**Background**

We supply builders of survey and inspection drones. They buy a bare airframe and fit their own motors, propellers and payload. We need a four-rotor drone airframe: an enclosed body with four arms, landing gear, a battery bay and built-in wiring. We expect to sell 300 a year.

**Goals**

- 1,200 mm between opposite motor axes, for 762 mm propellers.
- Take-off at up to 15 kg, including a 5 kg payload. Each rotor can pull 74 N.
- No resonance at hover, where the rotors turn at 26 to 41 rev/s.
- Batteries changed without tools. A damaged arm changed in the field without tools or soldering.
- Broken down for transport, the craft fits a case of 800 x 800 x 600 mm inside.
- At least 280 mm of free height under the payload's mounting face.
- Touchdown at 1 m/s at full mass without damage.

**Constraints**

- Motors: 87 mm across, 30 mm tall, 0.55 kg each with propeller. They have M3 feet on 30 or 60 mm circles, or M4 feet on a 40 mm circle, and three-phase leads.
- Batteries: two six-cell packs, each 95 x 210 x 70 mm and 2.5 kg. Together they give 187 A for seconds at full thrust, and 210 A when nearly empty. Allow 0.4 kg for avionics and wiring.
- Payload: four M4 screws on 120 x 50 mm.
- Outdoor use in sun, dust and light rain, from -10 to 50 °C.
- Works cost of at most €1,500, without batteries and electronics.
- Our shop does sheet metal, machining and simple plastic moulding. It cannot laminate fibre composites, and this volume cannot pay for injection moulds.

The designer's answer:

**What 15 kg asks of an arm**

Hover takes 15 x 9.81 / 4 = 37 N per rotor, so the 74 N limit is twice hover. I measure stations outward from the craft's centre; the motor sits at 600. The thrust bends the arm by 74 x 0.262 = 19.4 N m at station 338, where I part it, and by 74 x 0.473 = 35 N m at the outer screws of the centre frame.

The mass is tight. From 15 kg, payload, batteries, motors and avionics take 5 + 5 + 2.2 + 0.4 kg, which leaves 2.4 kg for the bare frame.

**Who carries the load**

| Choice | Taken | Rejected, and why |
|---|---|---|
| Load path | Aluminium skeleton under plastic fairings | Moulded shell as structure: a 45 x 1.5 mm PP stub (1.3 GPa) has about 1/25 of the bending stiffness of the tube inside it. Carbon laminate: the shop cannot make it. |
| Centre | Laser-cut boards and bent brackets | Machined hub: most of a large billet becomes chips, against the cost limit. |
| Arms | Plug-in | Fixed: 954 mm across the cups, too big for the case. Folding: a damaged arm would still need a separable joint and plug. |
| Landing gear | Two springy arches | Stiff legs: with 10 mm of give, 7.5 J means 750 N on average, above the weight. |

**A box with a ring on top**

Each arm begins as a spar, a 41.3 x 0.9 mm tube, riveted and bonded between the cheeks of a bent bracket. Four brackets and two bearers are the webs of a box 40 mm deep; the bottom and centre boards are its flanges. If the box took the whole 35 N m, each board would carry 35 / 0.0388 = 0.9 kN. Where the bottom board's 32 mm diagonal strip is narrowest, 27.8 x 1.21 mm beside a stand-off's hole, that is 27 MPa.

Gussets on the spars and four angle rails round the batteries form a ring of struts 67 mm above the bottom board. I expect it to take about half the moment, or 0.18 kN in each rail. The batteries stand inside the ring, so this depth costs no height.

The spar sees 74 x 0.374 = 27.7 N m where the cheeks end. Its section modulus is 1,128 mm³, which gives 25 MPa. Stiffness sets these sizes, not strength.

**An arm that comes off by hand**

A spigot in the arm enters a socket in the spar. Its 34 mm pilot bears at two places about 23 mm apart, so the 19.4 N m becomes 0.84 kN on each. A captive M45 x 1.5 collar draws the arm home in five turns. Turned back, it jacks the arm 7.5 mm off its seal.

A dowel enters before the thread does and fixes the angle. A three-pole plug inside the joint connects the motor phases. Its halves are potted in a gauge, so that any arm fits any socket.

**A seat that does not lean on the cup**

The motor floor is 1.52 mm sheet on two prongs of a fork, which is bonded and dowelled in the 38.1 x 0.7 mm arm tube. The prongs run 27 mm past the motor's axis, so motors on the 30 and 40 mm circles also clamp them with their own screws. The cup only fairs the motor; its mouth is about 95 mm across for the 87 mm bell.

**A body that swells, a lid that opens**

PP grows about 1.2 mm to a stub's end over 30 K. The stubs therefore slide on felt, end 2 mm short of the sockets, and have slots under their screws with 1.4 mm of play each way.

Two batteries side by side reach 138 mm from the centre at their corners, so the opening is 285 mm across. A hinged dome covers it, held by two quarter-turn latches with knobs under the belly. Cords from the lid to the side rails stop the open lid, so that a push on it does not pry at the thin flange.

**Landing on two springs**

The arches are 12.7 x 1.2 mm 7075 tube. Their tightest bend, 90 mm in radius, strains the outside by 6.35 / 90 = 7 %, so they are bent freshly quenched, while soft, and aged to T6 afterwards. They are pinned in saddles that hang on four studs with wing nuts.

**Power and leads**

Each battery plugs straight down into the front rail, so no main lead crosses the packs or nears the compass in the lid. Four 60 A speed controllers see at most 210 / 4 = 52 A. They sit on heat paste in the brackets, and a 40 mm fan blows over the frame. The phase leads lie in loose twists in the tubes, tied at each coupling plug.

**Materials and processes for 300 a year**

| Pieces | Material | Process, and what it asks |
|---|---|---|
| Body | PP | Rotation-moulded shut, then routed; one even wall |
| Lid | ASA | Vacuum-formed over a dome |
| Cups | ASA | Blown through the cuff, routed open |
| Lid ring, bulkheads | Phenolic laminate | Routed from sheet |
| Arms, spars | 6061-T6 | Stock inch tube, sawn and drilled |
| Sockets, spigots, collars | 6061-T6 | Turned from tube in one chucking |
| Motor forks | 6061-T6 | Turned, prongs milled |
| Boards, gussets, motor floors | 6061-T6 | Laser-cut, flat |
| Brackets, bearers, rails | 5052-H32 | Laser-cut and bent at R1.6, too tight for 6061-T6 |
| Arches, skids | 7075-T6 | Tube, bent or sawn |
| Saddles, latch knobs | 6061-T6 | Milled from flat bar |
| Pillars, skid eyes | 6061-T6 | Turned from bar |
| Latch rods | 5052-H32 | Rod, bent once |
| Plug carriers, receiver cradle | ASA | Printed without supports |
| Gasket, pads, lead bushes | Foam | Die-cut |
| Distribution board | FR4 | Two layers of heavy copper |

Screws, clinch nuts, rivets, hinge, connectors, controllers, fan and batteries are bought.

**Assembly and service**

Once the body has its grommets and arming button, the bottom board goes in with its pillars. Each spar, riveted to its bracket, passes through the lid opening and slides out into its stub; its socket is bonded in from outside. Controllers, distribution board, centre board and rails follow from above. Every screw in the centre frame stands upright under the opening. Lid, payload board, landing gear and arms come last. An arch can be changed while the other stays pinned in the saddles: the gear comes off by its wing nuts, the skids are drawn out, and the arch's pins are driven on into the saddles' gaps.

**Verdicts**

| Target | Verdict |
|---|---|
| 1,200 mm, 762 mm propellers | Met; 87 mm between tips |
| Motor, battery and payload fits | Met; 95 mm mouth for the 87 mm bell, all three screw circles drilled, 200 x 210 mm between side rails and foam stops for packs of 190 x 210 mm, M4 nuts on 120 x 50 mm |
| 74 N per rotor | To be tested; the hand-worked stresses stay below 80 MPa |
| 15 kg with 5 kg payload | Missed. The frame comes to about 2.8 kg, which leaves 4.6 kg for payload. I see no cheap cure, as the stiffening below adds mass. Question to the buyer: is 4.6 kg, less that addition, enough? |
| No resonance in hover | Missed by estimate: sideways about 37 Hz, twist about 27 Hz. Arms and centre frame must be stiffened until both lie clear above 41 Hz; at equal mass that takes more than (41 / 37)² = 1.2 times the stiffness sideways and (41 / 27)² = 2.3 times in twist. The arms' up-and-down bending has still to be worked out against the same 41 Hz |
| Tool-free battery and arm change | Met, if the spare arm has its motor fitted; moving a motor over takes tools |
| Case | Met; 685 x 673 x 518 mm with the arms off, which are 350 mm long and lie between the skids |
| Height under payload | Met; 328 mm below the screw heads |
| 1 m/s touchdown | To be tested; the arches should take about 23 J, against 7.5 J plus the weight's work |
| Weather and temperature | Stub movement met for 30 K each way, 1.2 mm against 1.4 mm of play. That play is used up at 35 K, so a body that the sun warms further needs longer slots. The unpainted PP needs a UV-stabilised grade, not yet chosen; heat in the sun, dust and rain to be tested |
| €1,500 | Not costed; stock tube, flat sheet and cheap moulds serve it, but parts, moulds and labour must be added up before release |

The listed mass of 8.2 kg, without motors and payload, counts 2.8 kg for the bare frame, 0.4 kg for avionics and wiring and 5 kg for the batteries. A carbon-like budget of 1.7 kg for the bare frame would list only 7.1 kg; the 1.1 kg between them costs hover time. Propellers must be balanced, and first flights should log vibration.

Two more spots stay open. Pushing a battery plug home with 60 N puts an estimated 165 MPa into the front rail, above the 160 MPa minimum yield of 5052-H32; the rail must become thicker or be propped under its receptacles. And at 210 A each battery gives 105 A through a 100 A fuse and 90 A plugs (120 A peak). Unless their makers' time curves cover the longest such burst, larger fuses and plugs must be fitted.

I have not yet put these cures, or the stiffer arms and frame, into the model that follows. They hold up its release, and so does the buyer's answer on payload.

design.py (build123d, millimetres) builds the pieces and their assembly, and ends with product, the parts list, where each made piece names the folder of its shop programs. Its other words: bodies: what moves as one, the first standing still; joins: how the copies of a body hold; joints: a tree, each at 0 in the pose drawn; after: joints that move first; holds_by: the pair that keeps a setting, or hand, or load; stops: copies that meet at the end of a range; couples: gears, screws, belts and cables; cables: drawn only; order: each copy with the way it comes from, and how far; show: about six seconds of the product at work; comes_out: pulls right out; slings: cloth or cord fast to two bodies; carries: the load of its use; yearly: how many are made in a year; spec: the ratings, loads, sizes and flows of such a product; turn: leaves its place by turning; drives: what moves each axis; tools: tool points with their payload. Part 1 of 3:

FILE: design.py
"""Four-rotor airframe of 1.2 m wheelbase: a one-piece body with a hinged dome, four plug-in arms and an arched landing gear.

The rotors' loads run in aluminium from each motor floor through arm, coupling and spar to a boxed centre frame; body and cups are fairings.
It is sold without motors, so the cups are empty. The harness runs out to a socket in the neck of each cup.
"""

import functools
import math

from build123d import *


# Layout. Heights count from the plane of the arms, stations from the centre along an arm.
WHEELBASE = 1200
SEAT = WHEELBASE / 2
ARM_PLANE = 394  # above the floor
ARM_ANGLES = (45, 135, 225, 315)  # the two rear arms are white, the two front arms red
CORNERS = ((1, 1), (-1, 1), (-1, -1), (1, -1))
FOUR = range(1, 5)
GLUE = 0.15  # bond line

# PP takes up no water. With heat the body grows freely about its centre: the stubs slide on the spars, and the belly's holes are wider than what passes them
BODY_WALL = 1.5
BELLY_Z, FLANGE_Z = -50, 50.8
FLANK = ((120, BELLY_Z, -90), (166, -35, -45), (181, 0, 0), (174, 29, 26), (159.3, FLANGE_Z, 41))  # radius, height, slope of the normal
STUB_ROOT, STUB_STEP, STUB_END, STUB_D, STUB_BLEND = 150, 15, 320.5, 45, 20
STUB_OVALS = ((77, 61), (77, 61), (77, 61), (77, 61), (77, 61), (76, 60), (74, 58), (69, 55), (61, 51), (51, 47.5))  # width, height
STUB_BORE = STUB_D - 2 * BODY_WALL
STUB_GAP, STUB_SLOT = 2, (6.4, 4)  # a gap at each stub's end, and a slot under each screw's head
FELT_AT, FELT_W, BELLY_HOLE = 309.5, 8, 9.5
OPENING_D, FLANGE_CHORD = 285, 136
VENT_D = 15
VENTS = ((-30, -109), (30, -109), *((x * 107, y * 21) for x, y in CORNERS))  # outlets for the fan's air; they also drain, and pass a payload's leads
FAN_Y, FAN_W, FAN_H, FAN_PITCH = 68, 40, 10, 32
INLET_W, INLET_PITCH, INLETS = 3.2, 4.8, (18, 28, 34, 36, 34, 28, 18)  # lengths of the slots under the fan
BUTTON_AT, BUTTON_HOLE, BUTTON_L, BUTTON_TAGS = (34, 109), 7.2, 14, 4.4  # the arming button, pressed from below, clear of the propellers

DOME_R, DOME_TOP, LID_RIM_Z, LID_D = 210, 124, 51.7, 316.4
DOME_CENTRE = DOME_TOP - DOME_R
LID_WALL = 0.9
HINGE_Y, HINGE_L, LEAF_W, LEAF_T, KNUCKLES, KNUCKLE_D, HINGE_PIN_D = 156, 38, 12.5, 1, 5, 4.5, 2.5  # a butt hinge of 38 x 25
HINGE_Z, LID_SWING = FLANGE_Z + KNUCKLE_D / 2, 110
RIM_NOTCH_Y, RIM_NOTCH_W, CUTTER_R = 152.5, 42, 1.6  # the hinge passes the rim here
RIVET_D, RIVET_HOLE, HINGE_RIVETS = 2, 2.1, ((-13, 148), (13, 148))  # solid, set wet with sealant
RING_Z = FLANGE_Z + KNUCKLE_D
RING_T, RING_BORE, RING_LAND, RING_BEVEL, RING_CHORD = 3, 286, 0.25, 41, 132
GASKET_W, GASKET_T, GASKET_CHORD = 6.5, 6, FLANGE_CHORD + 0.5  # open-cell polyurethane of 3 to 4 kPa at its squeeze of 25 %, which is about 20 N on the lid
LUG_R, LUG_EDGE, LUG_BLEND = 20, 5, 4  # lugs inside the seal, on flange and ring
LATCH_R, LATCH_ANGLES, LATCH_TURNS = 126, (0, 180), (-90, 90)  # between the arches, where fingers have room; both hooks open toward the front
LATCH_D, LATCH_HOLE, LATCH_BEND, LATCH_REACH, LATCH_TIP, LATCH_FLAT, FLAT_L = 4, 4.3, 8, 20, 1.5, 0.5, 11
KEEPER_X, RAMP_X, RAMP_FROM, RAMP_L, RAMP_DROP, DETENT, DETENT_D = 137, 148, 4, 15, 2.3, 0.5, 4.76
LATCH_GROMMET_HOLE, LIP_T = 7, 1.5
KNOB_D, KNOB_H, KNOB_BORE, WING_W, WING_TAIL, WING_POINT, WING_BLEND = 12, 13, 4.1, 6, 12.5, 15.5, 4
PEG_D, PEG_L, PEG_IN, PEG_R, PEG_PRESS, PEG_SLOT = 3, 8, 4.5, 9, 2.97, 3.2  # the knob's peg runs in a slot of the belly, whose ends are the stops
STAY_R, STAY_ANGLES = 139, (14, 166)  # on the ring; each stay's other end is in the middle of a side rail
STAY_D, STAY_HOLE, STAY_BEND, STAY_RISE, STAY_OVER, KNOT_D = 2, 2.2, 6, 26, 14, 5
CRADLE_D, CRADLE_WALL, CRADLE_FLOOR, CRADLE_Z = 44, 2.7, 1.5, 108
GNSS_D, GNSS_H = 38, 12

TUBE_D = 38.1  # 1 1/2 inch tube
TUBE_WALL, TUBE_TO = 0.7, 550
TUBE_BORE = TUBE_D - 2 * TUBE_WALL
CUP_WALL = 1
CUFF_FROM, CUFF_D, CUFF_BORE = 502, 39.7, 38.5
FLARE_FROM, FLARE_TO, NECK_W, NECK_H, NECK_BLEND = 508, 526, 54, 43, 4
FLARE_D = CUFF_BORE + 2 * CUP_WALL + 0.2
CUP_D, CUP_BULGE, CUP_RIM_Z, CUP_BASE_Z, CUP_RAKE, CUP_EDGE, CUP_VENT_D = 105, 136, 32, -31, 6, 7, 80
FLOOR_Z, FLOOR_T, FLOOR_D, FLOOR_BORE, NOTCH_X, NOTCH_D = 6.3, 1.52, 102.2, 22, 48, 40  # z is its underside
MOTOR_HOLES = ((3.2, 30, (0, 90, 180, 270)), (4.2, 40, (45, 135, 225, 315)), (3.2, 60, (45, 90, 135, 225, 270, 315)))  # size, circle, angles: M3 and M4 motor feet
FLOOR_SCREWS, FLUSH_NUT_D = tuple((x * 23, y * 14.2) for x, y in CORNERS), 4.4  # from below, through the prongs into flush nuts, whose heads sink into the floor's top
# The fork lies along its own z, which is 0 at the tube's end
FORK_SLEEVE, FORK_ROOM, FORK_RING, FORK_NECK = 20, 34, 2, 6
FORK_BORE, PLUG_ROOM, PLUG_ROOM_TO = 22.225, 25.4, 24  # 1 1/2 x 7/8 inch tube, opened out for the motor's plug
PRONG_L, PRONG_H, HAUNCH_L, HAUNCH_H = 77, 8.5, 20, 4.8
FORK_PIN_D, FORK_PIN_L, FORK_PIN_Z = 2, 4, -11  # two dowels clock it to the screws at the tube's root
BULKHEAD_T = 2

# Coupling. Its pieces lie along their own z, which is 0 at the face where socket and spigot meet.
JOINT_AT = 338
SPAR_D, SPAR_WALL, SPAR_FROM, SPAR_TO = 41.275, 0.9, 143, STUB_END + STUB_GAP  # 1 5/8 inch tube inside each stub
THREAD_D, THREAD_PITCH, THREAD_L, THREAD_RELIEF_D, COLLAR_TURNS = 45, 1.5, 8, 42.7, 5  # M45 x 1.5
PILOT_D, PILOT_PLAY, PILOT_L = 34, 0.04, 34
ROOT_LAND, SHANK_D, NOSE_L = 6.5, 32, 4.5  # the pilot's nose is a zone of a ball, and its shank is relieved, so that it cannot wedge
SOCKET_D, SOCKET_L, SOCKET_ROOM, SOCKET_STOP, FRONT_LAND, REAR_LAND = round(SPAR_D - 2 * SPAR_WALL - 2 * GLUE, 2), 40, 37, 1.2, 11, 21.5
SPIGOT_D, SPIGOT_L, SPIGOT_BORE, SPIGOT_ROOM, BAND_L = round(TUBE_BORE - 2 * GLUE, 1), 30, 29.6, 34.4, 6
SPIGOT_FLANGE_D, SPIGOT_FLANGE_T = 43, 4
ORING_BORE, ORING_CORD, ORING_Z, GROOVE_D, GROOVE_W = 31.5, 1.5, -3.5, 31.6, 2
LOCK_BORE, LOCK_CORD, LOCK_W, LOCK_RIB = 42, 1.8, 2.5, 0.8  # an O-ring under the collar's skirt, squeezed by 19 %: its drag keeps the collar from shaking loose
KEY_D, KEY_L, KEY_R, KEY_PRESS, KEY_HOLE, KEY_DEPTH = 2, 14, 19.6, 1.98, 2.1, 10.6  # it enters before the thread and the phase plug do
COLLAR_D, COLLAR_END_D, COLLAR_FROM, COLLAR_TO, COLLAR_END_L = 51, 48.4, -15, 6.5, 3.5
COLLAR_ROOM, COLLAR_BORE, COLLAR_RELIEF, COLLAR_PLAY = 45.6, 37, 4, 0.1
RIBS, FLUTE_D, FLUTE_W, FLUTE_ARC = 18, 48.6, 5.7, 3
STUB_SCREWS_AT, ARM_SCREWS_AT, SCREW_ANGLES = 306, 360, (0, 90, 180, 270)
PIN_SCREW_D, PIN_SCREW_L, PIN_SCREW_HOLE = 2.5, 4, 2.7
SHOULDER_D, SHOULDER_L, STUB_THREAD_L = 3.5, 2, 3.5  # a stub screw's shoulder bears on the spar, so that its head leaves the skin free
JOURNAL_D, JOURNAL_TO = COLLAR_BORE - COLLAR_PLAY, COLLAR_TO + COLLAR_PLAY  # the collar turns on it, between the flange and the tube's end
TUBE_FROM = JOINT_AT + JOURNAL_TO + GLUE
ARM_TRAVEL = 45

# Phase plugs: MR60, three poles in a keyed shell. One half is fixed in the socket and one in the spigot; they mate as the collar draws the arm home.
MR60_W, MR60_H, MR60_PITCH, MR60_BACK, MR60_NOSE, MR60_SHELL = 22, 8.2, 6.5, 8, 7.3, 1.1
KEYED = (0.21, 0.48)  # corner radii at the two ends of a plug, as shares of its height
CARRIER_D, CARRIER_W, CARRIER_L, CARRIER_FLANGE_D, CARRIER_FLANGE_T = SPIGOT_BORE - 2 * GLUE, 16, 6, 32.4, 1.5
CLOCK_D, CLOCK_HOLE, CLOCK_L = 1.8, 2.1, 2.7  # a rib on each carrier lies in a notch, which clocks it to the key
TAIL_W, TAIL_T, TAIL_L, TAIL_HEAD, TIE_AT, TIE_W, TIE_T = 12, 1.8, 36, 1, 31, 2.5, 1  # a tie clamps the leads on the carrier's tail
PLUG_FACE, MATING_PLAY = -PILOT_L - CARRIER_FLANGE_T, 0.3
RECEPTACLE_FACE = PLUG_FACE - MATING_PLAY
SOCKET_LIP = RECEPTACLE_FACE - CARRIER_FLANGE_T
BUSH_AT, BUSH_D, BUSH_T, BUSH_DROP = SPAR_FROM + 1, 39.8, 5, 12.5  # firm foam in the spar's mouth, which grips the leads and keeps them off its edge
SLACK_R, SLACK_IN = 12, 30  # the leads lie in one loose twist in each spar, and in two in each arm, whose plug is tied outside it

ARCH_D = 12.7
ARCH_WALL, SKID_WALL = 1.2, 0.7
GEAR_X, GEAR_Y = 176, 60  # between four M4 studs
CROWN_SPAN, ARCH_LEAN = 90, 7  # the two arches stand wider apart at their feet
CROWN_HALF, ARCH_BENDS = 111, ((90, 34), (360, 43))
CROWN_Z = BELLY_Z - ARCH_D / 2
SKID_D, SKID_L, SKID_FORWARD = 11.112, 670, 65  # 7/16 inch tube
EYE_D, EYE_W, EYE_BORE, EYE_NECK_D, EYE_SHOULDER, EYE_DRAIN_D, EYE_DRAIN_Z = 18, 7, 13.5, 9, 15, 2, 11
EYE_SPIGOT_D, EYE_TOP, EYE_HOLLOW_D, EYE_SCREW_Z = 10.1, 31, 4, 23
GROMMET_D, GROMMET_LIP = 15.5, 2
SADDLE_L, SADDLE_T, SADDLE_H, SADDLE_SEAT, SADDLE_WEB, SADDLE_GAP, SADDLE_R = 116, 8, 18.5, 12.8, 8.5, 48, 4.5
ARCH_PIN_D, ARCH_PIN_L, ARCH_PIN_WALL = 4, 24, 0.8  # through each crown where its bending stress is nil
STUD_L, STUD_IN, WASHER_T = 40, 9, 0.5
M3_HOLE, M4_HOLE = 3.4, 4.5

# Bottom and centre board are the flanges of a box, four brackets and two bearers its webs. Four rails join the tops of the spars round the packs.
# Every screw in it stands upright under the lid's opening.
SHEET, BRACKET_T, BEND_R = 1.21, 1.52, 1.6
GUSSET_T = FRONT_T = BRACKET_T  # gussets and front rail also take the hand's force on the packs' plugs
CLINCH = {3: (4.2, 6.3, 1.5), 4: (5.4, 7.9, 2)}  # self-clinching nuts: hole, body, height
PILLAR_D, PILLAR_FOOT_D, PILLAR_FOOT_T, PILLAR_HOLE = 7.8, 12.5, 3.2, 8.1
PILLAR_TAPS = ((4, 3.3, 12, 22), (3, 2.5, 8, 14))  # below and above: thread, drill, and their depths
SPACER_H, PCB_T, STANDOFF_L = 6, 1.6, 30  # stacked, they set the depth of the box
BELLY_IN = BELLY_Z + BODY_WALL
BOTTOM_Z = BELLY_IN + PILLAR_FOOT_T
BOTTOM_TOP = BOTTOM_Z + SHEET
DECK_Z = BOTTOM_TOP + SPACER_H + PCB_T + STANDOFF_L
DECK_TOP = DECK_Z + SHEET
PILLAR_H = DECK_Z - SHEET - BELLY_Z
BOTTOM_SIZE, BOTTOM_WINDOW, BOTTOM_REACH, BOTTOM_TONGUE, TONGUE_HOLE = (192, 200), (138, 180), 134, 39, 20
DECK_SIZE, DECK_WINDOW, DECK_REACH, DECK_NOTCH = (210, 196), (162, 168), 128, (40, 34)
DIAGONAL_W, WINDOW_TO, WINDOW_R, CORNER_R = 32, 92, 4, 3
BRACKET_FROM, BRACKET_TO, BRIM_TO, BRIM_W = 95, 141, 135, 68
CHEEK_KNEE, CHEEK_TO, CHEEK_H, CHEEK_SLOPE = (172, -23.5), 226, 12, 60
RELIEF_R, RELIEF_L, RELIEF_DIP = 3, 8, 0.3  # each bend runs out into its cheek in a round
SPAR_RIVETS, GUSSET_RIVETS, SPAR_RIVET_D, SPAR_RIVET_HOLE = (156, 188, 219), (154, 171), 3, 3.1
CHEEK_GRIP, GUSSET_GRIP = 2.6, 2.6
ESC_AT, FOOT_AT, FOOT_PITCH = 101, 127, 29.4  # the inner pair of a bracket's foot screws also holds a speed controller
FOOT_SCREWS = tuple((station, side * FOOT_PITCH / 2) for station in (ESC_AT, FOOT_AT) for side in (-1, 1))  # station, offset
BRIM_SCREWS = tuple((station, side * 29) for station in (100, 123) for side in (-1, 1))  # station, offset
BEARER_X, BEARER_L, BEARER_FOOT, BEARER_TOP_L, BEARER_TOP = 82.5, 94, 68.5, 72, 92.5
BEARER_SCREW_Y, BEARER_WINDOW_D, BEARER_WINDOW_PITCH = 82, 18, 24
RAIL_FACES, RAIL_PITCHES = (100, 108), (172, 152)  # of the side rails and of the end rails; the centre board and its screws pass inside the gussets
RAIL_W, RAIL_H, RAIL_LINE, RAIL_END = 13, 10, 8, 5
GUSSET_W, GUSSET_KNEE, GUSSET_TO = 10, 8, 177
RAIL_Z = SPAR_D / 2 + GUSSET_T
PAYLOAD_X, PAYLOAD_Y, POST_D, POST_L = 149, 50, 8, 17  # four posts hold the payload board just under the arches
PAYLOAD_T, PAYLOAD_RIM, PAYLOAD_WINDOW, GIMBAL_X = 1.52, 6.5, (104, 46), 120  # four M4 nuts on 120 x 50 for a gimbal
PAYLOAD_Z = BOTTOM_Z - POST_L - PAYLOAD_T
STRAP_Y, STRAP_W, STRAP_T, SLOT_W, GUARD_W, GUARD_T = 30, 20, 1.2, 3.2, 22, 0.4  # tape guards the bars that the straps double round
PAD_SIZE, PAD_REACH, PAD_T, PAD_R, HEAD_ROOM = (186, 196), 112, 4, 3, 7.5  # closed-cell polyethylene, 150 kPa at a squeeze of 10 %; packs and straps put 9 kPa on it
STOP_L, STOP_H, STOP_T = 136, 7, 3  # the same foam, between the end rails and the packs

# Distribution board
PCB_W, PCB_FRONT, PCB_REAR, PCB_R, PCB_HOLE = 74, -131, 34, 4, 3.2
STANDOFF_AT, STANDOFF_STUD, STANDOFF_FLATS = 28, 10, 5.5  # four stand-offs hold the board down, and tie the deck's diagonals to the bottom board's against buckling
STANDOFFS = tuple((x * STANDOFF_AT, y * STANDOFF_AT) for x, y in CORNERS)
PCB_SCREWS = (*STANDOFFS, (-STANDOFF_AT, -95), (STANDOFF_AT, -95))
PCB_Z = BOTTOM_TOP + SPACER_H
PCB_TOP = PCB_Z + PCB_T
MAINS_X, MAINS_Y, MAINS_HOLE = 15, -122, 3.8  # two 10 AWG leads rise from here to each pack's receptacle, in front of the pack and far from the compass
MAINS_BOW, MAINS_BOW_H = 9, 22.5  # they bow forward, so that a pull on a plug does not reach the board
XT90_X, XT90_W, XT90_T, XT90_L, XT90_PITCH = 22, 21, 10, 22, 11
EAR_PITCH, EAR_L, EAR_T, LEDGE_L, LEDGE_W = 32, 39, 2.5, 88, 11  # each receptacle is screwed by its ears to a ledge of the front rail
XT60_X, XT60_Y, XT60_W, XT60_T, XT60_PITCH, XT60_HOLE = 26, 14, 15.5, 8.2, 7.2, 2.7  # Amass XT60PW-M, placed by its pins
XT60_BACK, XT60_MOUTH, XT60_GRIP, XT60_TABS, XT60_TAB = 1.85, 16.35, 8, (6, 13.5), (1.7, 0.6)  # from the pins; the two mounting tabs and their slots
XT30_AT, XT30_W, XT30_T, XT30_H, XT30_PITCH, XT30_HOLE = (-23, -56), 10.2, 5.2, 8, 5, 1.8  # the payload's outlet
GH_Y, GH_W, GH_T, GH_H = -44, 10.8, 4.3, 5.7  # JST GH, six poles

# What the frame holds
PACK_W, PACK_L, PACK_H, PACK_R = 95, 210, 70, 8
PACK_Z = DECK_TOP + PAD_T
PACK_LEADS = ((75, 0), (60, 7))  # x at the pack, straight rise from the plug; they are long enough to lift the plug out
ESC_W, ESC_L, ESC_H, ESC_EARS = 23, 44, 12, (8, 37, 1.5)  # each lies on heat paste in a bracket, so that the whole frame is its heat sink
ESC_Z = BOTTOM_TOP + BRACKET_T
FC_W, FC_L, FC_H, DAMPING_T = 39, 54, 16, 3  # 4.6 clear of the sockets beside it; marks on the board place it
MAINS_D, BRANCH_D, LOOM_D, SIGNAL_D, HOOKUP_D, BRANCH_BEND = 5, 3.5, 2.4, 1.6, 1.2, 14.5  # leads: 10 AWG, 14 AWG and the thin ones
RADIO_AT, RADIO_W, RADIO_L, RADIO_H = (-8, 99), 40, 16, 7

UP = (Align.CENTER, Align.CENTER, Align.MIN)
DOWN = (Align.CENTER, Align.CENTER, Align.MAX)


def corners(width, length):
    return [(x * width / 2, y * length / 2) for x, y in CORNERS]


def polar(radius, angle):
    return radius * math.cos(math.radians(angle)), radius * math.sin(math.radians(angle))


def on_arm(angle, station, across, z=0):
    return (*Vector(station, across, z).rotate(Axis.Z, angle),)


def on_arms(spots):
    """The same (station, offset) places at all four arms, in plan."""
    return [on_arm(angle, *spot)[:2] for angle in ARM_ANGLES for spot in spots]


def half_section(outline):
    """A turned piece's section through its z axis, from (diameter, z) corners."""
    with BuildSketch(Plane.XZ) as section:
        with BuildLine():
            Polyline([(d / 2, z) for d, z in outline], close=True)
        make_face()
    return section.sketch


def keyed(width, height):
    """A plug's outline: round at one end, nearly square at the other, so that it goes in one way only."""
    with BuildSketch() as outline:
        Rectangle(width, height)
        fillet(outline.vertices().group_by(Axis.X)[-1], KEYED[1] * height)
        fillet(outline.vertices().group_by(Axis.X)[0], KEYED[0] * height)
    return outline.sketch


def radial(station, radius):
    """Four places round an arm that lies along x; their z points outward."""
    return [Rot(a, 0, 0) * Pos(station, 0, radius) for a in SCREW_ANGLES]


def cross_holes(z):
    """Four places on a coupling piece's axis; their z points outward."""
    return [Pos(0, 0, z) * Rot(0, 0, a) * Rot(0, 90, 0) for a in SCREW_ANGLES]


# ---------------------------------------------------------------- body and lid

@functools.cache
def body_skin(wall, stub_end=STUB_END):
    """The body as one solid; with a wall, the room inside it."""
    with BuildPart() as stub:
        for k, (width, height) in enumerate(STUB_OVALS):
            with BuildSketch(Plane.YZ.offset(STUB_ROOT + k * STUB_STEP)):
                Ellipse(width / 2 - wall, height / 2 - wall)
        round_from = STUB_ROOT + len(STUB_OVALS) * STUB_STEP
        with BuildSketch(Plane.YZ.offset(round_from)) as end:
            Circle(STUB_D / 2 - wall)
        loft()
        extrude(end.sketch, stub_end - round_from + wall)
    with BuildPart() as skin:
        with BuildSketch(Plane.XZ):
            with BuildLine():
                points = [Vector(r, z) - Vector(polar(wall, slope)) for r, z, slope in FLANK]
                Spline(points, tangents=[polar(1, FLANK[k][2] + 90) for k in (0, -1)])
                Polyline(points[-1], (0, points[-1].Y), (0, points[0].Y), points[0])
            make_face()
        revolve(axis=Axis.Z)
        if wall:
            split(bisect_by=Plane.XY.offset(FLANGE_Z - wall), keep=Keep.BOTTOM)
        with PolarLocations(0, 4, ARM_ANGLES[0]):
            add(stub.part)
        roots = [e for e in skin.edges(Select.NEW) if e.geom_type == GeomType.BSPLINE and e.bounding_box().size.Z > STUB_D / 2]
        fillet(roots, STUB_BLEND + wall)
    return skin.part


LATCH_EYES = [Vector(*polar(LATCH_R, a)) for a in LATCH_ANGLES]
RING_EYES = [Vector(*polar(STAY_R, a)) for a in STAY_ANGLES]
RAIL_EYES = [Vector(side * (RAIL_FACES[0] + RAIL_LINE), 0) for side in (1, -1)]
FAN_SCREWS = [(side * FAN_PITCH / 2, FAN_Y + side * FAN_PITCH / 2) for side in (-1, 1)]
BELLY_HOLES = ((BELLY_HOLE, corners(GEAR_X, GEAR_Y) + corners(PAYLOAD_X, PAYLOAD_Y)), (VENT_D, VENTS), (M3_HOLE, FAN_SCREWS),
               (LATCH_GROMMET_HOLE, [(eye.X, eye.Y) for eye in LATCH_EYES]), (BUTTON_HOLE, [BUTTON_AT]))
STUB_SLOTS = [Rot(0, 0, a) * place for a in ARM_ANGLES for place in radial(STUB_SCREWS_AT, STUB_D / 2)]


def opening(d, eyes, chord, width=None):
    """A round opening with a chord at the hinge, and flats at the sides if it has a width; a lug reaches into it round each eye."""
    with BuildSketch() as outline:
        Circle(d / 2)
        with Locations((0, chord)):
            Rectangle(width or 2 * d, 2 * d, align=(Align.CENTER, Align.MAX), mode=Mode.INTERSECT)
        with Locations([Plane(eye, x_dir=eye, z_dir=(0, 0, 1)).location * Pos(LUG_R - LUG_EDGE, 0) for eye in eyes]):
            Circle(LUG_R, mode=Mode.SUBTRACT)
        fillet([v for v in outline.vertices() if abs(v.Y) > 1], LUG_BLEND)
    return outline.sketch


def belly_slots():
    """The fan's inlet, and a quarter circle for the peg of each knob."""
    with BuildSketch() as slots:
        for k, length in enumerate(INLETS):
            with Locations((0, FAN_Y + (k - len(INLETS) // 2) * INLET_PITCH)):
                SlotOverall(length, INLET_W)
        for eye, angle, turn in zip(LATCH_EYES, LATCH_ANGLES, LATCH_TURNS):
            first = angle + 180 + min(turn, 0)
            SlotArc(Edge.make_circle(PEG_R, Plane(eye), first, first + abs(turn)), PEG_SLOT)
    return slots.sketch


def make_body():
    with BuildPart() as body:
        add(body_skin(0))
        add(body_skin(BODY_WALL), mode=Mode.SUBTRACT)
        with BuildSketch(Plane.XY.offset(FLANGE_Z)):
            add(opening(OPENING_D, LATCH_EYES, FLANGE_CHORD))
            with Locations(LATCH_EYES):
                Circle(LATCH_HOLE / 2)
            with Locations(*HINGE_RIVETS):
                Circle(RIVET_HOLE / 2)
        extrude(amount=2 * BODY_WALL, both=True, mode=Mode.SUBTRACT)
        with BuildSketch(Plane.XY.offset(BELLY_Z)):
            add(belly_slots())
            for size, places in BELLY_HOLES:
                with Locations(*places):
                    Circle(size / 2)
        extrude(amount=3 * BODY_WALL, both=True, mode=Mode.SUBTRACT)
        with BuildSketch(*STUB_SLOTS):
            SlotOverall(*STUB_SLOT)
        extrude(amount=2 * BODY_WALL, both=True, mode=Mode.SUBTRACT)
    return body.part


def dome(wall, rim_z):
    """The dome as one solid, down to rim_z; with a wall, the room under it."""
    with BuildPart() as cap:
        with BuildSketch(Plane.XZ):
            with Locations((0, DOME_CENTRE)):
                Circle(DOME_R - wall)
            with Locations((0, rim_z)):
                Rectangle(DOME_R, DOME_R, align=(Align.MIN, Align.MIN), mode=Mode.INTERSECT)
        revolve(axis=Axis.Z)
    return cap.part


def under_dome(z):
    """The radius of the lid's inside at that height."""
    return math.sqrt((DOME_R - LID_WALL) ** 2 - (z - DOME_CENTRE) ** 2)


def rim_notch():
    with BuildSketch() as notch:
        with Locations((0, RIM_NOTCH_Y)):
            RectangleRounded(RIM_NOTCH_W, LEAF_W, CUTTER_R, align=(Align.CENTER, Align.MIN))
    return notch.sketch


def make_lid():
    with BuildPart() as lid:
        add(dome(0, LID_RIM_Z))
        add(dome(LID_WALL, LID_RIM_Z - 1), mode=Mode.SUBTRACT)
        Cylinder(LID_D / 2, DOME_R, align=UP, mode=Mode.INTERSECT)
        extrude(rim_notch(), DOME_TOP, mode=Mode.SUBTRACT)
    return lid.part


RING_D = 2 * round(under_dome(RING_Z + RING_LAND) - GLUE, 1)
RING_TOP_D = RING_D - 2 * (RING_T - RING_LAND) * math.tan(math.radians(RING_BEVEL))
RAMP_END = RAMP_FROM + RAMP_L + 2 * CUTTER_R


def make_lid_ring():
    """Stiffens the lid's rim, presses the gasket, and carries hinge and stays. On each side a hook rides up a ramp and drops into a groove."""
    with BuildPart() as keeper:
        with BuildSketch(Plane.YZ.offset(LATCH_R)):
            Polygon((-RAMP_FROM, 0), (-RAMP_END, 0), (-RAMP_END, -RAMP_DROP), (-RAMP_FROM - RAMP_L, -RAMP_DROP), align=None)
        extrude(amount=RAMP_X - LATCH_R, dir=(1, 0, 0))
        fillet(keeper.edges().filter_by(Axis.Z).sort_by(Axis.X)[-1], CUTTER_R)
        with Locations((LATCH_R, 0, DETENT_D / 2 - DETENT)):
            Cylinder(DETENT_D / 2, LATCH_REACH, rotation=(0, 90, 0), align=UP)
        with Locations((LATCH_R + LATCH_REACH, 0, DETENT_D / 2 - DETENT)):
            Sphere(DETENT_D / 2, rotation=(0, 90, 0))
        mirror(about=Plane.YZ)
    with BuildPart() as ring:
        revolve(half_section([(0, 0), (RING_D, 0), (RING_D, RING_LAND), (RING_TOP_D, RING_T), (0, RING_T)]), Axis.Z)
        extrude(opening(RING_BORE, RING_EYES, RING_CHORD, 2 * KEEPER_X), RING_T, mode=Mode.SUBTRACT)
        with Locations((0, 0, RING_T)):
            add(keeper.part, mode=Mode.SUBTRACT)
        with Locations(*HINGE_RIVETS):
            Hole(RIVET_HOLE / 2)
        with Locations(RING_EYES):
            Hole(STAY_HOLE / 2)
    return ring.part


def make_gasket():
    """Stuck under the lid ring. It runs straight past the hinge, on its inside."""
    with BuildPart() as gasket:
        with BuildSketch():
            Circle(RING_BORE / 2 + GASKET_W)
            split(bisect_by=Plane.ZX.offset(GASKET_CHORD + GASKET_W), keep=Keep.BOTTOM)
            offset(amount=-GASKET_W, mode=Mode.SUBTRACT)
        extrude(amount=GASKET_T)
    return gasket.part


KNOB_Z = BELLY_Z - LIP_T - KNOB_H
LATCH_SHANK = RING_Z + RING_T - DETENT + LATCH_D / 2 - LATCH_BEND - KNOB_Z


def make_latch_rod():
    """Runs up from the belly through a lug of the flange. Its bent end turns over the lid ring; a flat at its foot takes the knob's set screw."""
    with BuildPart() as rod:
        with BuildLine(Plane.XZ) as path:
            Line((0, 0), (0, LATCH_SHANK))
            RadiusArc((0, LATCH_SHANK), (LATCH_BEND, LATCH_SHANK + LATCH_BEND), LATCH_BEND)
            Line((LATCH_BEND, LATCH_SHANK + LATCH_BEND), (LATCH_REACH, LATCH_SHANK + LATCH_BEND))
        with BuildSketch():
            Circle(LATCH_D / 2)
        sweep(path=path.wire())
        chamfer([face.edge() for face in rod.faces().filter_by(GeomType.PLANE)], LATCH_TIP)
        with Locations((0, LATCH_D / 2 - LATCH_FLAT, 0)):
            Box(LATCH_D, LATCH_D, FLAT_L, align=(Align.CENTER, Align.MIN, Align.MIN), mode=Mode.SUBTRACT)
    return rod.part


def knob_outline():
    with BuildSketch() as outline:
        with Locations(((WING_POINT - WING_TAIL) / 2, 0)):
            SlotOverall(WING_POINT + WING_TAIL, WING_W)
        Circle(KNOB_D / 2)
        fillet([v for v in outline.vertices() if abs(v.X) < KNOB_D / 2], WING_BLEND)
    return outline.sketch


KNOB_SCREW = cross_holes(KNOB_H / 2)[1]


def make_latch_knob():
    """A wing whose longer end points the way of the hook: outward when shut. Its height on the rod sets the gasket's squeeze."""
    with BuildPart() as knob:
        extrude(knob_outline(), KNOB_H)
        Hole(KNOB_BORE / 2)
        with Locations((-PEG_R, 0)):
            Hole(PEG_PRESS / 2)
        with Locations(KNOB_SCREW):
            Cylinder(1.5, KNOB_D, align=UP, mode=Mode.SUBTRACT)
    return knob.part


def make_cradle():
    """Holds the satellite receiver under the crown of the lid."""
    with BuildPart() as cradle:
        Cylinder(CRADLE_D / 2, DOME_TOP - CRADLE_Z, align=UP)
        add(Pos(0, 0, -CRADLE_Z) * dome(LID_WALL + GLUE, CRADLE_Z - 1), mode=Mode.INTERSECT)
        Hole(CRADLE_D / 2 - 3 * CRADLE_WALL)
        with Locations((0, 0, CRADLE_FLOOR)):
            Cylinder(CRADLE_D / 2 - CRADLE_WALL, GNSS_H + 5, align=UP, mode=Mode.SUBTRACT)
        with Locations((0, CRADLE_D / 2, 2 * CRADLE_FLOOR)):
            Box(6, 12, GNSS_H + 5, align=UP, mode=Mode.SUBTRACT)
    return cradle.part


# ---------------------------------------------------------------- arm

FORK_AT = TUBE_TO - SEAT
FORK_PINS = radial(TUBE_TO + FORK_PIN_Z, TUBE_D / 2)[::2]


def make_arm():
    """The tube, at its stations. Both sets of holes are drilled in one jig, which squares the motor floor to the key."""
    with BuildPart() as arm:
        with BuildSketch(Plane.YZ.offset(TUBE_FROM)):
            Circle(TUBE_D / 2)
            Circle(TUBE_BORE / 2, mode=Mode.SUBTRACT)
        extrude(amount=TUBE_TO - TUBE_FROM)
        with Locations(radial(ARM_SCREWS_AT, TUBE_D / 2)):
            Cylinder(PIN_SCREW_HOLE / 2, 4 * TUBE_WALL, mode=Mode.SUBTRACT)
        with Locations(FORK_PINS):
            Cylinder(FORK_PIN_D / 2, 4 * TUBE_WALL, mode=Mode.SUBTRACT)
    return arm.part


@functools.cache
def cup_skin(wall, top=CUP_RIM_Z):
    """The cup and its neck as one solid, round the motor's axis; with a wall, the room inside it."""
    with BuildPart() as neck:
        for t in (0, 0.25, 0.5, 0.75, 1):
            swell = t * t * (3 - 2 * t)
            with BuildSketch(Plane.YZ.offset(FLARE_FROM + t * (FLARE_TO - FLARE_FROM) - SEAT)) as last:
                Ellipse((FLARE_D + swell * (NECK_W - FLARE_D)) / 2 - wall, (FLARE_D + swell * (NECK_H - FLARE_D)) / 2 - wall)
        loft()
        extrude(last.sketch, SEAT - FLARE_TO)
        with Locations(Plane.YZ.offset(CUFF_FROM - SEAT)):
            if wall:
                Cylinder(CUFF_BORE / 2, FLARE_FROM - CUFF_FROM, align=UP)
            else:
                Cone(CUFF_D / 2, FLARE_D / 2, FLARE_FROM - CUFF_FROM, align=UP)
    with BuildPart() as skin:
        with BuildSketch(Plane.XZ):
            with Locations((CUP_D / 2 - CUP_BULGE, 0)):
                Circle(CUP_BULGE - wall)
            with Locations((0, top + wall)):
                Rectangle(CUP_D, top - CUP_BASE_Z + 2 * CUP_EDGE, align=(Align.MIN, Align.MAX), mode=Mode.INTERSECT)
        revolve(axis=Axis.Z)
        split(bisect_by=Plane((0, 0, CUP_BASE_Z + wall), z_dir=(-math.tan(math.radians(CUP_RAKE)), 0, 1)))
        fillet(skin.faces().sort_by(Axis.Z)[0].edges(), CUP_EDGE - wall)
        add(neck.part)
        fillet([e for e in skin.edges(Select.NEW) if e.bounding_box().size.Z > NECK_H / 3 and e.bounding_box().size.X < NECK_H / 3 and e.center().X < -CUP_D / 3], NECK_BLEND + wall)
    return skin.part


def make_cup():
    """A fairing. Its cuff is bored to slide on the tube; it is bonded there and round the floor with elastic polyurethane, and the floor holds it captive."""
    with BuildPart() as cup:
        add(cup_skin(0))
        add(cup_skin(CUP_WALL), mode=Mode.SUBTRACT)
        Cylinder(CUP_VENT_D / 2, CUP_D / 2, align=DOWN, mode=Mode.SUBTRACT)
    return cup.part


MOTOR_POINTS = [(size, polar(circle / 2, a)) for size, circle, angles in MOTOR_HOLES for a in angles]
PRONG_HOLES = [(M3_HOLE, spot) for spot in FLOOR_SCREWS] + [(size, spot) for size, spot in MOTOR_POINTS if FLOOR_BORE < 2 * abs(spot[1]) < SPIGOT_D]
PRONG_Z = FLOOR_Z - PRONG_H


def make_motor_fork():
    """Bonded in the tube up to its shoulder, and dowelled. Its two prongs run on under the motor, whose screws pass through them."""
    outside = [(SPIGOT_D - 2 * LEAD, -FORK_SLEEVE), (SPIGOT_D, LEAD - FORK_SLEEVE), (SPIGOT_D, 0), (TUBE_D, 0), (TUBE_D, FORK_RING), (SPIGOT_D, FORK_NECK), (SPIGOT_D, PRONG_L - LEAD), (SPIGOT_D - 2 * LEAD, PRONG_L)]
    inside = [(FORK_BORE, PRONG_L), (FORK_BORE, PLUG_ROOM_TO), (PLUG_ROOM, PLUG_ROOM_TO), (PLUG_ROOM, -FORK_RING), (FORK_ROOM, -FORK_RING), (FORK_ROOM, -FORK_SLEEVE)]
    with BuildPart() as fork:
        revolve(half_section(outside + inside), Axis.Z)
        with BuildSketch(Plane.YZ):
            with Locations((0, FORK_RING)):
                Rectangle(2 * TUBE_D, PRONG_L, align=(Align.CENTER, Align.MIN))
                Polygon((FLOOR_Z, 0), (FLOOR_Z, PRONG_L), (PRONG_Z, PRONG_L), (PRONG_Z, HAUNCH_L), (PRONG_Z - HAUNCH_H, 0), align=None, mode=Mode.SUBTRACT)
        extrude(amount=TUBE_D, both=True, mode=Mode.SUBTRACT)
        with Locations((0, 0, PLUG_ROOM_TO)):
            Box(FLOOR_BORE, TUBE_D, PRONG_L, align=UP, mode=Mode.SUBTRACT)
        for size, (x, y) in PRONG_HOLES:
            with Locations(Pos(y, FLOOR_Z, x - FORK_AT) * Rot(-90, 0, 0)):
                Hole(size / 2)
        with Locations(cross_holes(FORK_PIN_Z)[1]):
            Cylinder(KEY_PRESS / 2, TUBE_D, mode=Mode.SUBTRACT)
    return fork.part


def make_motor_floor():
    """Across its two notches it is narrower than the cup's mouth: it goes in on edge and is turned level. The fork slides under it, and is bonded and screwed to it."""
    with BuildPart() as floor:
        with BuildSketch() as outline:
            Circle(FLOOR_D / 2)
            with Locations((-NOTCH_X, 0), (NOTCH_X, 0)):
                Circle(NOTCH_D / 2, mode=Mode.SUBTRACT)
            fillet([v for v in outline.vertices() if abs(v.Y) > 1], 2 * LEAD)
        extrude(amount=FLOOR_T)
        Hole(FLOOR_BORE / 2)
        for size, spot in MOTOR_POINTS:
            with Locations(spot):
                Hole(size / 2)
        with Locations(*FLOOR_SCREWS):
            Hole(FLUSH_NUT_D / 2)
    return floor.part


def make_bulkhead():
    """Bonded against the shoulder in the fork's bore. It holds the motor's receptacle."""
    with BuildPart() as bulkhead:
        with BuildSketch():
            Circle(FORK_ROOM / 2 - GLUE)
            add(keyed(MR60_W + GLUE, MR60_H + GLUE), mode=Mode.SUBTRACT)
        extrude(amount=BULKHEAD_T)
    return bulkhead.part


# ---------------------------------------------------------------- coupling

STUB_FACE = SPAR_TO - JOINT_AT
SCREW_BAND = (ARM_SCREWS_AT - JOINT_AT - BAND_L / 2, ARM_SCREWS_AT - JOINT_AT + BAND_L / 2)
LEAD = 0.5  # chamfer
THREAD_LEAD = 1.1
LOCK_GROOVE = (STUB_FACE + SOCKET_STOP, STUB_FACE + SOCKET_STOP + LOCK_W)
FUNNEL = (SOCKET_ROOM - PILOT_D) / 2
BALL_R, BALL_Z = (PILOT_D - PILOT_PLAY) / 2, NOSE_L - PILOT_L
TIP_D = 2 * math.sqrt(BALL_R ** 2 - NOSE_L ** 2)
NAPE_Z = BALL_Z + math.sqrt(BALL_R ** 2 - SHANK_D ** 2 / 4)  # where the ball runs out into the shank


def make_socket():
    """Bonded in a spar. Its two lands take the arm's bending, and the lip behind them holds a plug carrier."""
    outside = [(SOCKET_D - 2 * LEAD, -SOCKET_L), (SOCKET_D, LEAD - SOCKET_L), (SOCKET_D, STUB_FACE), (THREAD_D - LEAD, STUB_FACE), (THREAD_D - LEAD, LOCK_GROOVE[0]),
               (THREAD_RELIEF_D, LOCK_GROOVE[0]), (THREAD_RELIEF_D, LOCK_GROOVE[1]), (THREAD_D - LEAD, LOCK_GROOVE[1]), (THREAD_D - LEAD, LOCK_GROOVE[1] + LOCK_RIB),
               (THREAD_RELIEF_D, LOCK_GROOVE[1] + LOCK_RIB), (THREAD_RELIEF_D, -THREAD_L), (THREAD_D, -THREAD_L), (THREAD_D, -THREAD_LEAD), (THREAD_D - 2 * THREAD_LEAD, 0)]
    inside = [(PILOT_D + 2 * LEAD, 0), (PILOT_D, -2 * LEAD), (PILOT_D, -FRONT_LAND), (SOCKET_ROOM, -FRONT_LAND - FUNNEL), (SOCKET_ROOM, FUNNEL - REAR_LAND), (PILOT_D, -REAR_LAND),
              (PILOT_D, SOCKET_LIP), (SPIGOT_BORE, SOCKET_LIP), (SPIGOT_BORE, -SOCKET_L)]
    with BuildPart() as socket:
        revolve(half_section(outside + inside), Axis.Z)
        with Locations(cross_holes(STUB_SCREWS_AT - JOINT_AT)):
            Cylinder(PIN_SCREW_D / 2, THREAD_D, align=UP, mode=Mode.SUBTRACT)
        with Locations((0, KEY_R)):
            Hole(KEY_HOLE / 2, KEY_DEPTH)
        with Locations((SPIGOT_BORE / 2, 0, SOCKET_LIP)):
            Hole(CLOCK_HOLE / 2, 2 * CLOCK_L)
    return socket.part


def make_spigot():
    """Bonded in an arm. The collar bears on the back of its flange, and a plug carrier on its tip."""
    pilot, groove = 2 * BALL_R, (ORING_Z - GROOVE_W / 2, ORING_Z + GROOVE_W / 2)
    outside = [(SHANK_D, NAPE_Z), (SHANK_D, -ROOT_LAND - 4 * LEAD), (pilot, -ROOT_LAND), (pilot, groove[0]), (GROOVE_D, groove[0]), (GROOVE_D, groove[1]), (pilot, groove[1]), (pilot, 0), (SPIGOT_FLANGE_D, 0),
               (SPIGOT_FLANGE_D, SPIGOT_FLANGE_T), (JOURNAL_D, SPIGOT_FLANGE_T), (JOURNAL_D, JOURNAL_TO), (SPIGOT_D, JOURNAL_TO), (SPIGOT_D, SPIGOT_L - LEAD), (SPIGOT_D - 2 * LEAD, SPIGOT_L)]
    inside = [(SPIGOT_ROOM, SPIGOT_L), (SPIGOT_ROOM, SCREW_BAND[1]), (SPIGOT_BORE, SCREW_BAND[1]), (SPIGOT_BORE, SCREW_BAND[0]), (SPIGOT_ROOM, SCREW_BAND[0]), (SPIGOT_ROOM, SPIGOT_FLANGE_T - 1),
              (SPIGOT_BORE, SPIGOT_FLANGE_T - 1), (SPIGOT_BORE, LEAD - PILOT_L), (SPIGOT_BORE + 2 * LEAD, -PILOT_L), (TIP_D, -PILOT_L)]
    with BuildPart() as notch:
        revolve(half_section([(0, 0), (CLOCK_HOLE, 0), (CLOCK_HOLE, CLOCK_L + LEAD), (0.2, CLOCK_L + 2 * LEAD), (0, CLOCK_L + 2 * LEAD)]), Axis.Z)
    with BuildPart() as spigot:
        with BuildSketch(Plane.XZ):
            with BuildLine():
                wall = Polyline([(d / 2, z) for d, z in outside + inside])
                ThreePointArc(wall @ 1, (BALL_R, BALL_Z), wall @ 0)
            make_face()
        revolve(axis=Axis.Z)
        with Locations(cross_holes(ARM_SCREWS_AT - JOINT_AT)):
            Cylinder(PIN_SCREW_D / 2, THREAD_D, align=UP, mode=Mode.SUBTRACT)
        with Locations((0, KEY_R)):
            Hole(KEY_PRESS / 2, KEY_L)
        with Locations(Pos(SPIGOT_BORE / 2, 0, -PILOT_L) * Rot(0, 0, 180)):
            add(notch.part, mode=Mode.SUBTRACT)
    return spigot.part


TAIL_Y = MR60_H / 2 + GLUE  # the tail's inner face


def make_plug_carrier():
    """One half of a phase plug is potted in it, flush with its flange at z = 0. The flanges of a pair are trapped between the spigot's tip and the socket's lip.

    Potting and bond cure while the plug is mated to a master half in a gauge that seats on pilot and key, so that every arm mates in every socket.
    """
    with BuildPart() as carrier:
        revolve(half_section([(0, 0), (CARRIER_FLANGE_D, 0), (CARRIER_FLANGE_D, CARRIER_FLANGE_T), (CARRIER_D, CARRIER_FLANGE_T), (CARRIER_D, CARRIER_L - LEAD), (CARRIER_D - 2 * LEAD, CARRIER_L), (0, CARRIER_L)]), Axis.Z)
        Box(2 * CARRIER_D, CARRIER_W, CARRIER_L, align=UP, mode=Mode.INTERSECT)
        with Locations((SPIGOT_BORE / 2, 0, CARRIER_FLANGE_T)):
            Cylinder(CLOCK_D / 2, CLOCK_L, align=UP)
        with BuildSketch(Plane.XZ.offset(TAIL_Y)):
            head = TIE_AT + TIE_W / 2
            Polygon((0, 0), (TAIL_W / 2, 0), (TAIL_W / 2, head), (TAIL_W / 2 + TAIL_HEAD, head + TAIL_HEAD), (TAIL_W / 2 + TAIL_HEAD, TAIL_L), (0, TAIL_L), align=None)
            mirror(about=Plane.YZ)
        extrude(amount=TAIL_T, dir=(0, -1, 0))
        extrude(keyed(MR60_W + 2 * GLUE, MR60_H + 2 * GLUE), CARRIER_L, mode=Mode.SUBTRACT)
    return carrier.part


def make_lead_bush():
    with BuildPart() as bush:
        with BuildSketch():
            Circle(BUSH_D / 2)
            with Locations((0, -BUSH_DROP)):
                SlotCenterToCenter(2 * MR60_PITCH, BRANCH_D, mode=Mode.SUBTRACT)
        extrude(amount=BUSH_T)
    return bush.part


RIB_BAND = (COLLAR_FROM + COLLAR_END_L, COLLAR_TO - COLLAR_END_L)

COLLAR_THREAD = (-COLLAR_TURNS * THREAD_PITCH, SPIGOT_FLANGE_T - COLLAR_RELIEF)


def make_collar():
    outside = [(COLLAR_END_D - 2 * LEAD, COLLAR_FROM), (COLLAR_END_D, COLLAR_FROM + LEAD), (COLLAR_END_D, RIB_BAND[0]), (COLLAR_D - 2 * LEAD, RIB_BAND[0]), (COLLAR_D, RIB_BAND[0] + LEAD),
               (COLLAR_D, RIB_BAND[1] - LEAD), (COLLAR_D - 2 * LEAD, RIB_BAND[1]), (COLLAR_END_D, RIB_BAND[1]), (COLLAR_END_D, COLLAR_TO - 2 * LEAD), (COLLAR_END_D - 4 * LEAD, COLLAR_TO)]
    inside = [(COLLAR_BORE, COLLAR_TO), (COLLAR_BORE, SPIGOT_FLANGE_T), (COLLAR_ROOM, SPIGOT_FLANGE_T), (COLLAR_ROOM, COLLAR_THREAD[1]), (THREAD_D, COLLAR_THREAD[1]), (THREAD_D, COLLAR_THREAD[0]),
              (COLLAR_ROOM, COLLAR_THREAD[0] - 0.3), (COLLAR_ROOM, COLLAR_FROM + 2 * LEAD), (COLLAR_ROOM + 2 * LEAD, COLLAR_FROM)]
    with BuildPart() as collar:
        revolve(half_section(outside + inside), Axis.Z)
        with BuildSketch():
            for k in range(RIBS):
                SlotArc(Edge.make_circle((FLUTE_D + FLUTE_W) / 2, start_angle=k * 360 / RIBS - FLUTE_ARC / 2, end_angle=k * 360 / RIBS + FLUTE_ARC / 2), FLUTE_W)
        extrude(amount=COLLAR_TO - COLLAR_FROM, both=True, mode=Mode.SUBTRACT)
    return collar.part


# ---------------------------------------------------------------- landing gear

def arch_foot():
    """Where the curve of a leg ends, measured from the middle of the crown, and the leg's slope."""
    x, z, slope = CROWN_HALF, 0, 0
    for radius, angle in ARCH_BENDS:
        chord = polar(2 * radius * math.sin(math.radians(angle / 2)), -slope - angle / 2)
        x, z, slope = x + chord[0], z + chord[1], slope + angle
    return x, z, slope


KNEE_X, KNEE_Z, LEG_SLOPE = arch_foot()
SKID_Z = EYE_D / 2 - ARM_PLANE
ARCH_DROP = (CROWN_Z - SKID_Z) / math.cos(math.radians(ARCH_LEAN))
SHIN = (ARCH_DROP + KNEE_Z) / math.sin(math.radians(LEG_SLOPE))  # from the end of the curve to the skid's axis
SKID_X = KNEE_X + polar(SHIN, LEG_SLOPE)[0]
PLUMB = Rot(-ARCH_LEAN, 0, 0)  # the body's axes, seen from an arch
EYE_TILT = math.degrees(math.asin(math.sin(math.radians(ARCH_LEAN)) * math.sin(math.radians(LEG_SLOPE))))
EYE_AXIS = Rot(90 - EYE_TILT, 0, 0)  # z along the skid, seen from an eye


def eye_place(side):
    """A skid eye, seen from the middle of its arch's crown."""
    inward, up = polar(1, LEG_SLOPE)
    leg = Vector(-side * inward, 0, up)
    return Plane((side * SKID_X, 0, -ARCH_DROP), x_dir=PLUMB.y_axis.direction.cross(leg), z_dir=leg).location


ARCH_PINS = [Pos(side * GEAR_X / 2, 0, 0) * PLUMB * Rot(90, 0, 0) for side in (-1, 1)]  # z along a pin, seen from an arch


def make_arch():
    with BuildLine() as leg:
        at, heading = Line((0, 0), (CROWN_HALF, 0)) @ 1, 0
        for radius, angle in ARCH_BENDS:
            at = JernArc(at, polar(1, heading), radius, -angle) @ 1
            heading -= angle
        PolarLine(at, SHIN - EYE_SHOULDER, heading)
    with BuildPart() as arch:
        with BuildSketch(Plane.YZ):
            Circle(ARCH_D / 2)
            Circle(ARCH_D / 2 - ARCH_WALL, mode=Mode.SUBTRACT)
        sweep(path=Rot(90, 0, 0) * leg.wire())
        with Locations(eye_place(1) * Pos(0, 0, EYE_SCREW_Z) * Rot(90, 0, 0)):
            Cylinder(PIN_SCREW_HOLE / 2, ARCH_D, align=UP, mode=Mode.SUBTRACT)
        with Locations(ARCH_PINS[1]):
            Cylinder(ARCH_PIN_D / 2, 2 * ARCH_D, mode=Mode.SUBTRACT)
        mirror(about=Plane.YZ)
    return arch.part


def make_skid():
    with BuildPart() as skid:
        with BuildSketch(Plane.XZ):
            Circle(SKID_D / 2)
            Circle(SKID_D / 2 - SKID_WALL, mode=Mode.SUBTRACT)
        extrude(amount=SKID_L / 2, both=True)
    return skid.part


EYE_NECK_Z = math.sqrt(EYE_D ** 2 - EYE_NECK_D ** 2) / 2
EYE_CONE = (EYE_SHOULDER - 3, EYE_SHOULDER - 1)
EYE_HOLLOW_Z = EYE_DRAIN_Z - 1


def make_skid_eye():
    """A ball with two flats and a bore for the grommet, on a spigot that is bonded into the arch."""
    with BuildPart() as eye:
        Sphere(EYE_D / 2)
        revolve(half_section([(0, 0), (EYE_NECK_D, 0), (EYE_NECK_D, EYE_CONE[0]), (ARCH_D, EYE_CONE[1]), (ARCH_D, EYE_SHOULDER), (EYE_SPIGOT_D, EYE_SHOULDER),
                              (EYE_SPIGOT_D, EYE_TOP - LEAD), (EYE_SPIGOT_D - 2 * LEAD, EYE_TOP), (EYE_HOLLOW_D, EYE_TOP), (EYE_HOLLOW_D, EYE_HOLLOW_Z), (0, EYE_HOLLOW_Z - 0.3 * EYE_HOLLOW_D)]), Axis.Z)
        with Locations(EYE_AXIS):
            with Locations((0, 0, (EYE_W + EYE_D) / 2), (0, 0, -(EYE_W + EYE_D) / 2)):
                Box(EYE_D, EYE_D, EYE_D, mode=Mode.SUBTRACT)
            Hole(EYE_BORE / 2)
        with Locations(Rot(90, 0, 0)):
            with Locations((0, EYE_DRAIN_Z)):
                Hole(EYE_DRAIN_D / 2)
            with Locations((0, EYE_SCREW_Z)):
                Cylinder(PIN_SCREW_D / 2, ARCH_D, align=UP, mode=Mode.SUBTRACT)
    return eye.part


def saddle_outline():
    """Seen along the arches, with its top on the x axis."""
    with BuildSketch() as outline:
        Rectangle(SADDLE_L, SADDLE_H, align=(Align.CENTER, Align.MAX))
        fillet(outline.vertices().group_by(Axis.Y)[0], SADDLE_R)
        with Locations((-CROWN_SPAN / 2, 0), (CROWN_SPAN / 2, 0)):
            SlotCenterToCenter(ARCH_D, SADDLE_SEAT, rotation=90, mode=Mode.SUBTRACT)
        RectangleRounded(SADDLE_GAP, 2 * (SADDLE_H - SADDLE_WEB), SADDLE_R, mode=Mode.SUBTRACT)
    return outline.sketch


def make_saddle():
    """It hangs on two studs. Each arch is pinned in its seat, so that it cannot roll; to change an arch, its pins are driven on into the gap."""
    with BuildPart() as saddle:
        extrude(saddle_outline(), SADDLE_T / 2, both=True)
        with Locations(Rot(90, 0, 0)), GridLocations(GEAR_Y, 0, 2, 1):
            Hole(M4_HOLE / 2)
        with Locations((0, -ARCH_D / 2)):
            Cylinder(ARCH_PIN_D / 2, SADDLE_L, rotation=(0, 90, 0), mode=Mode.SUBTRACT)
    return saddle.part


# ---------------------------------------------------------------- centre frame

CHEEK_LOW, CHEEK_HIGH = BOTTOM_TOP + BEND_R + BRACKET_T, DECK_Z - BEND_R - BRACKET_T  # a cheek is flat between these heights
WEB_LOW, WEB_HIGH = BOTTOM_TOP + BEND_R + SHEET, DECK_Z - BEND_R - SHEET  # and a bearer's web between these
BAR_FROM, BAR_TO = PACK_W + STRAP_T + GUARD_T, DECK_SIZE[0] / 2  # the deck's bars, outside the strap slots
BEARER_SCREWS, DECK_SCREWS = corners(PAYLOAD_X, BEARER_SCREW_Y), [*corners(GEAR_X, GEAR_Y), *on_arms(BRIM_SCREWS), *STANDOFFS]
GUSSET_NUTS = ((RAIL_FACES[0] + RAIL_LINE, RAIL_PITCHES[0] / 2), (RAIL_PITCHES[1] / 2, RAIL_FACES[1] + RAIL_LINE))
LEDGE_Y = -RAIL_W - LEDGE_W / 2
EARS = [(side * XT90_X + end * EAR_PITCH / 2, LEDGE_Y) for side in (1, -1) for end in (1, -1)]


def spar_rivets(flank, top):
    """On both flanks of a spar and along its top, so far out from its surface."""
    return ([spot for station in SPAR_RIVETS for spot in radial(station, SPAR_D / 2 + flank)[1::2]], [radial(station, SPAR_D / 2 + top)[0] for station in GUSSET_RIVETS])


def make_spar():
    """Riveted and bonded between the cheeks of a bracket and under a gusset. The stub's end slides on a band of felt round it."""
    with BuildPart() as spar:
        with BuildSketch(Plane.YZ.offset(SPAR_FROM)):
            Circle(SPAR_D / 2)
            Circle(SPAR_D / 2 - SPAR_WALL, mode=Mode.SUBTRACT)
        extrude(amount=SPAR_TO - SPAR_FROM)
        with Locations(radial(STUB_SCREWS_AT, SPAR_D / 2)):
            Cylinder(PIN_SCREW_HOLE / 2, 4 * SPAR_WALL, mode=Mode.SUBTRACT)
        with Locations(sum(spar_rivets(0, 0), [])):
            Cylinder(SPAR_RIVET_HOLE / 2, 4 * SPAR_WALL, mode=Mode.SUBTRACT)
    return spar.part


def bent(thickness, *points):
    """The section of a strip of sheet whose middle runs through these corners."""
    with BuildSketch() as section:
        with BuildLine():
            FilletPolyline(*points, radius=BEND_R + thickness / 2)
        trace(line_width=thickness)
    return section.sketch


def bracket_side(low, high):
    """By station and height, from its floor at low to its brim at high. It passes under the corner of a pack, and reaches on into the stub."""
    nose, valley = CHEEK_H / 2, CHEEK_HIGH - RELIEF_DIP
    rise = BRIM_TO + RELIEF_L + (nose - valley) / math.tan(math.radians(CHEEK_SLOPE))
    with BuildSketch() as side:
        Polygon((BRACKET_FROM, low), (BRACKET_TO, low), (BRACKET_TO, CHEEK_LOW + RELIEF_DIP), CHEEK_KNEE, (CHEEK_TO, -nose), (CHEEK_TO, nose), (rise, nose),
                (BRIM_TO + RELIEF_L, valley), (BRIM_TO, valley), (BRIM_TO, high), (BRACKET_FROM, high), align=None)
        turns = [v for v in side.vertices() if v.X > BRACKET_FROM + 1 and min(abs(v.Y - low), abs(v.Y - high)) > 1]
        fillet([v for v in turns if v.X < BRACKET_TO + 1], RELIEF_R)
        fillet([v for v in side.vertices() if v in turns and v.X > BRACKET_TO + 1], 2 * RELIEF_R)
        with Locations([(station, 0) for station in SPAR_RIVETS]):
            Circle(SPAR_RIVET_HOLE / 2, mode=Mode.SUBTRACT)
    return side.sketch


def make_bracket():
    """A channel between the two boards, which take the arm's moment from it as a pull and a push."""
    side, low, high, parting = (SPAR_D + BRACKET_T) / 2, BOTTOM_TOP + BRACKET_T / 2, DECK_Z - BRACKET_T / 2, BRIM_TO + RELIEF_L / 2
    with BuildPart() as bracket:
        with BuildSketch(Plane.YZ.offset(parting)):
            add(bent(BRACKET_T, (-BRIM_W / 2, high), (-side, high), (-side, low), (side, low), (side, high), (BRIM_W / 2, high)))
        extrude(amount=parting - BRACKET_FROM, dir=(-1, 0, 0))
        with BuildSketch(Plane.YZ.offset(parting)):
            add(bent(BRACKET_T, (-side, CHEEK_H), (-side, low), (side, low), (side, CHEEK_H)))
        extrude(amount=CHEEK_TO - parting, dir=(1, 0, 0))
        with BuildSketch(Plane.XZ):
            add(bracket_side(BOTTOM_TOP - 1, DECK_Z + 1))
        extrude(amount=BRIM_W, both=True, mode=Mode.INTERSECT)
        with Locations([(*spot, ESC_Z) for spot in FOOT_SCREWS]):
            Hole(M3_HOLE / 2, BRACKET_T)
        with Locations([(*spot, DECK_Z) for spot in BRIM_SCREWS]):
            Hole(CLINCH[3][0] / 2, BRACKET_T)
    return bracket.part


def make_gusset():
    """Lies on top of a spar, and reaches to the ends of two rails. Every other one is turned over."""
    (side_x, side_y), (end_x, end_y), half = *GUSSET_NUTS, GUSSET_W / 2
    tip = [on_arm(ARM_ANGLES[0], GUSSET_TO, across)[:2] for across in (-half, half)]
    with BuildPart() as gusset:
        with BuildSketch() as outline:
            Polygon((side_x - half, side_y - half), (side_x + half, side_y - half), (side_x + GUSSET_KNEE, end_y - 2 * half), *tip,
                    (end_x - half, end_y + half), (end_x - half, end_y - half), (side_x - half, end_y - half), align=None)
            fillet(outline.vertices(), CORNER_R)
            with Locations(*GUSSET_NUTS):
                Circle(CLINCH[3][0] / 2, mode=Mode.SUBTRACT)
            with Locations([polar(station, ARM_ANGLES[0]) for station in GUSSET_RIVETS]):
                Circle(SPAR_RIVET_HOLE / 2, mode=Mode.SUBTRACT)
        extrude(amount=GUSSET_T / 2, both=True)
    return gusset.part
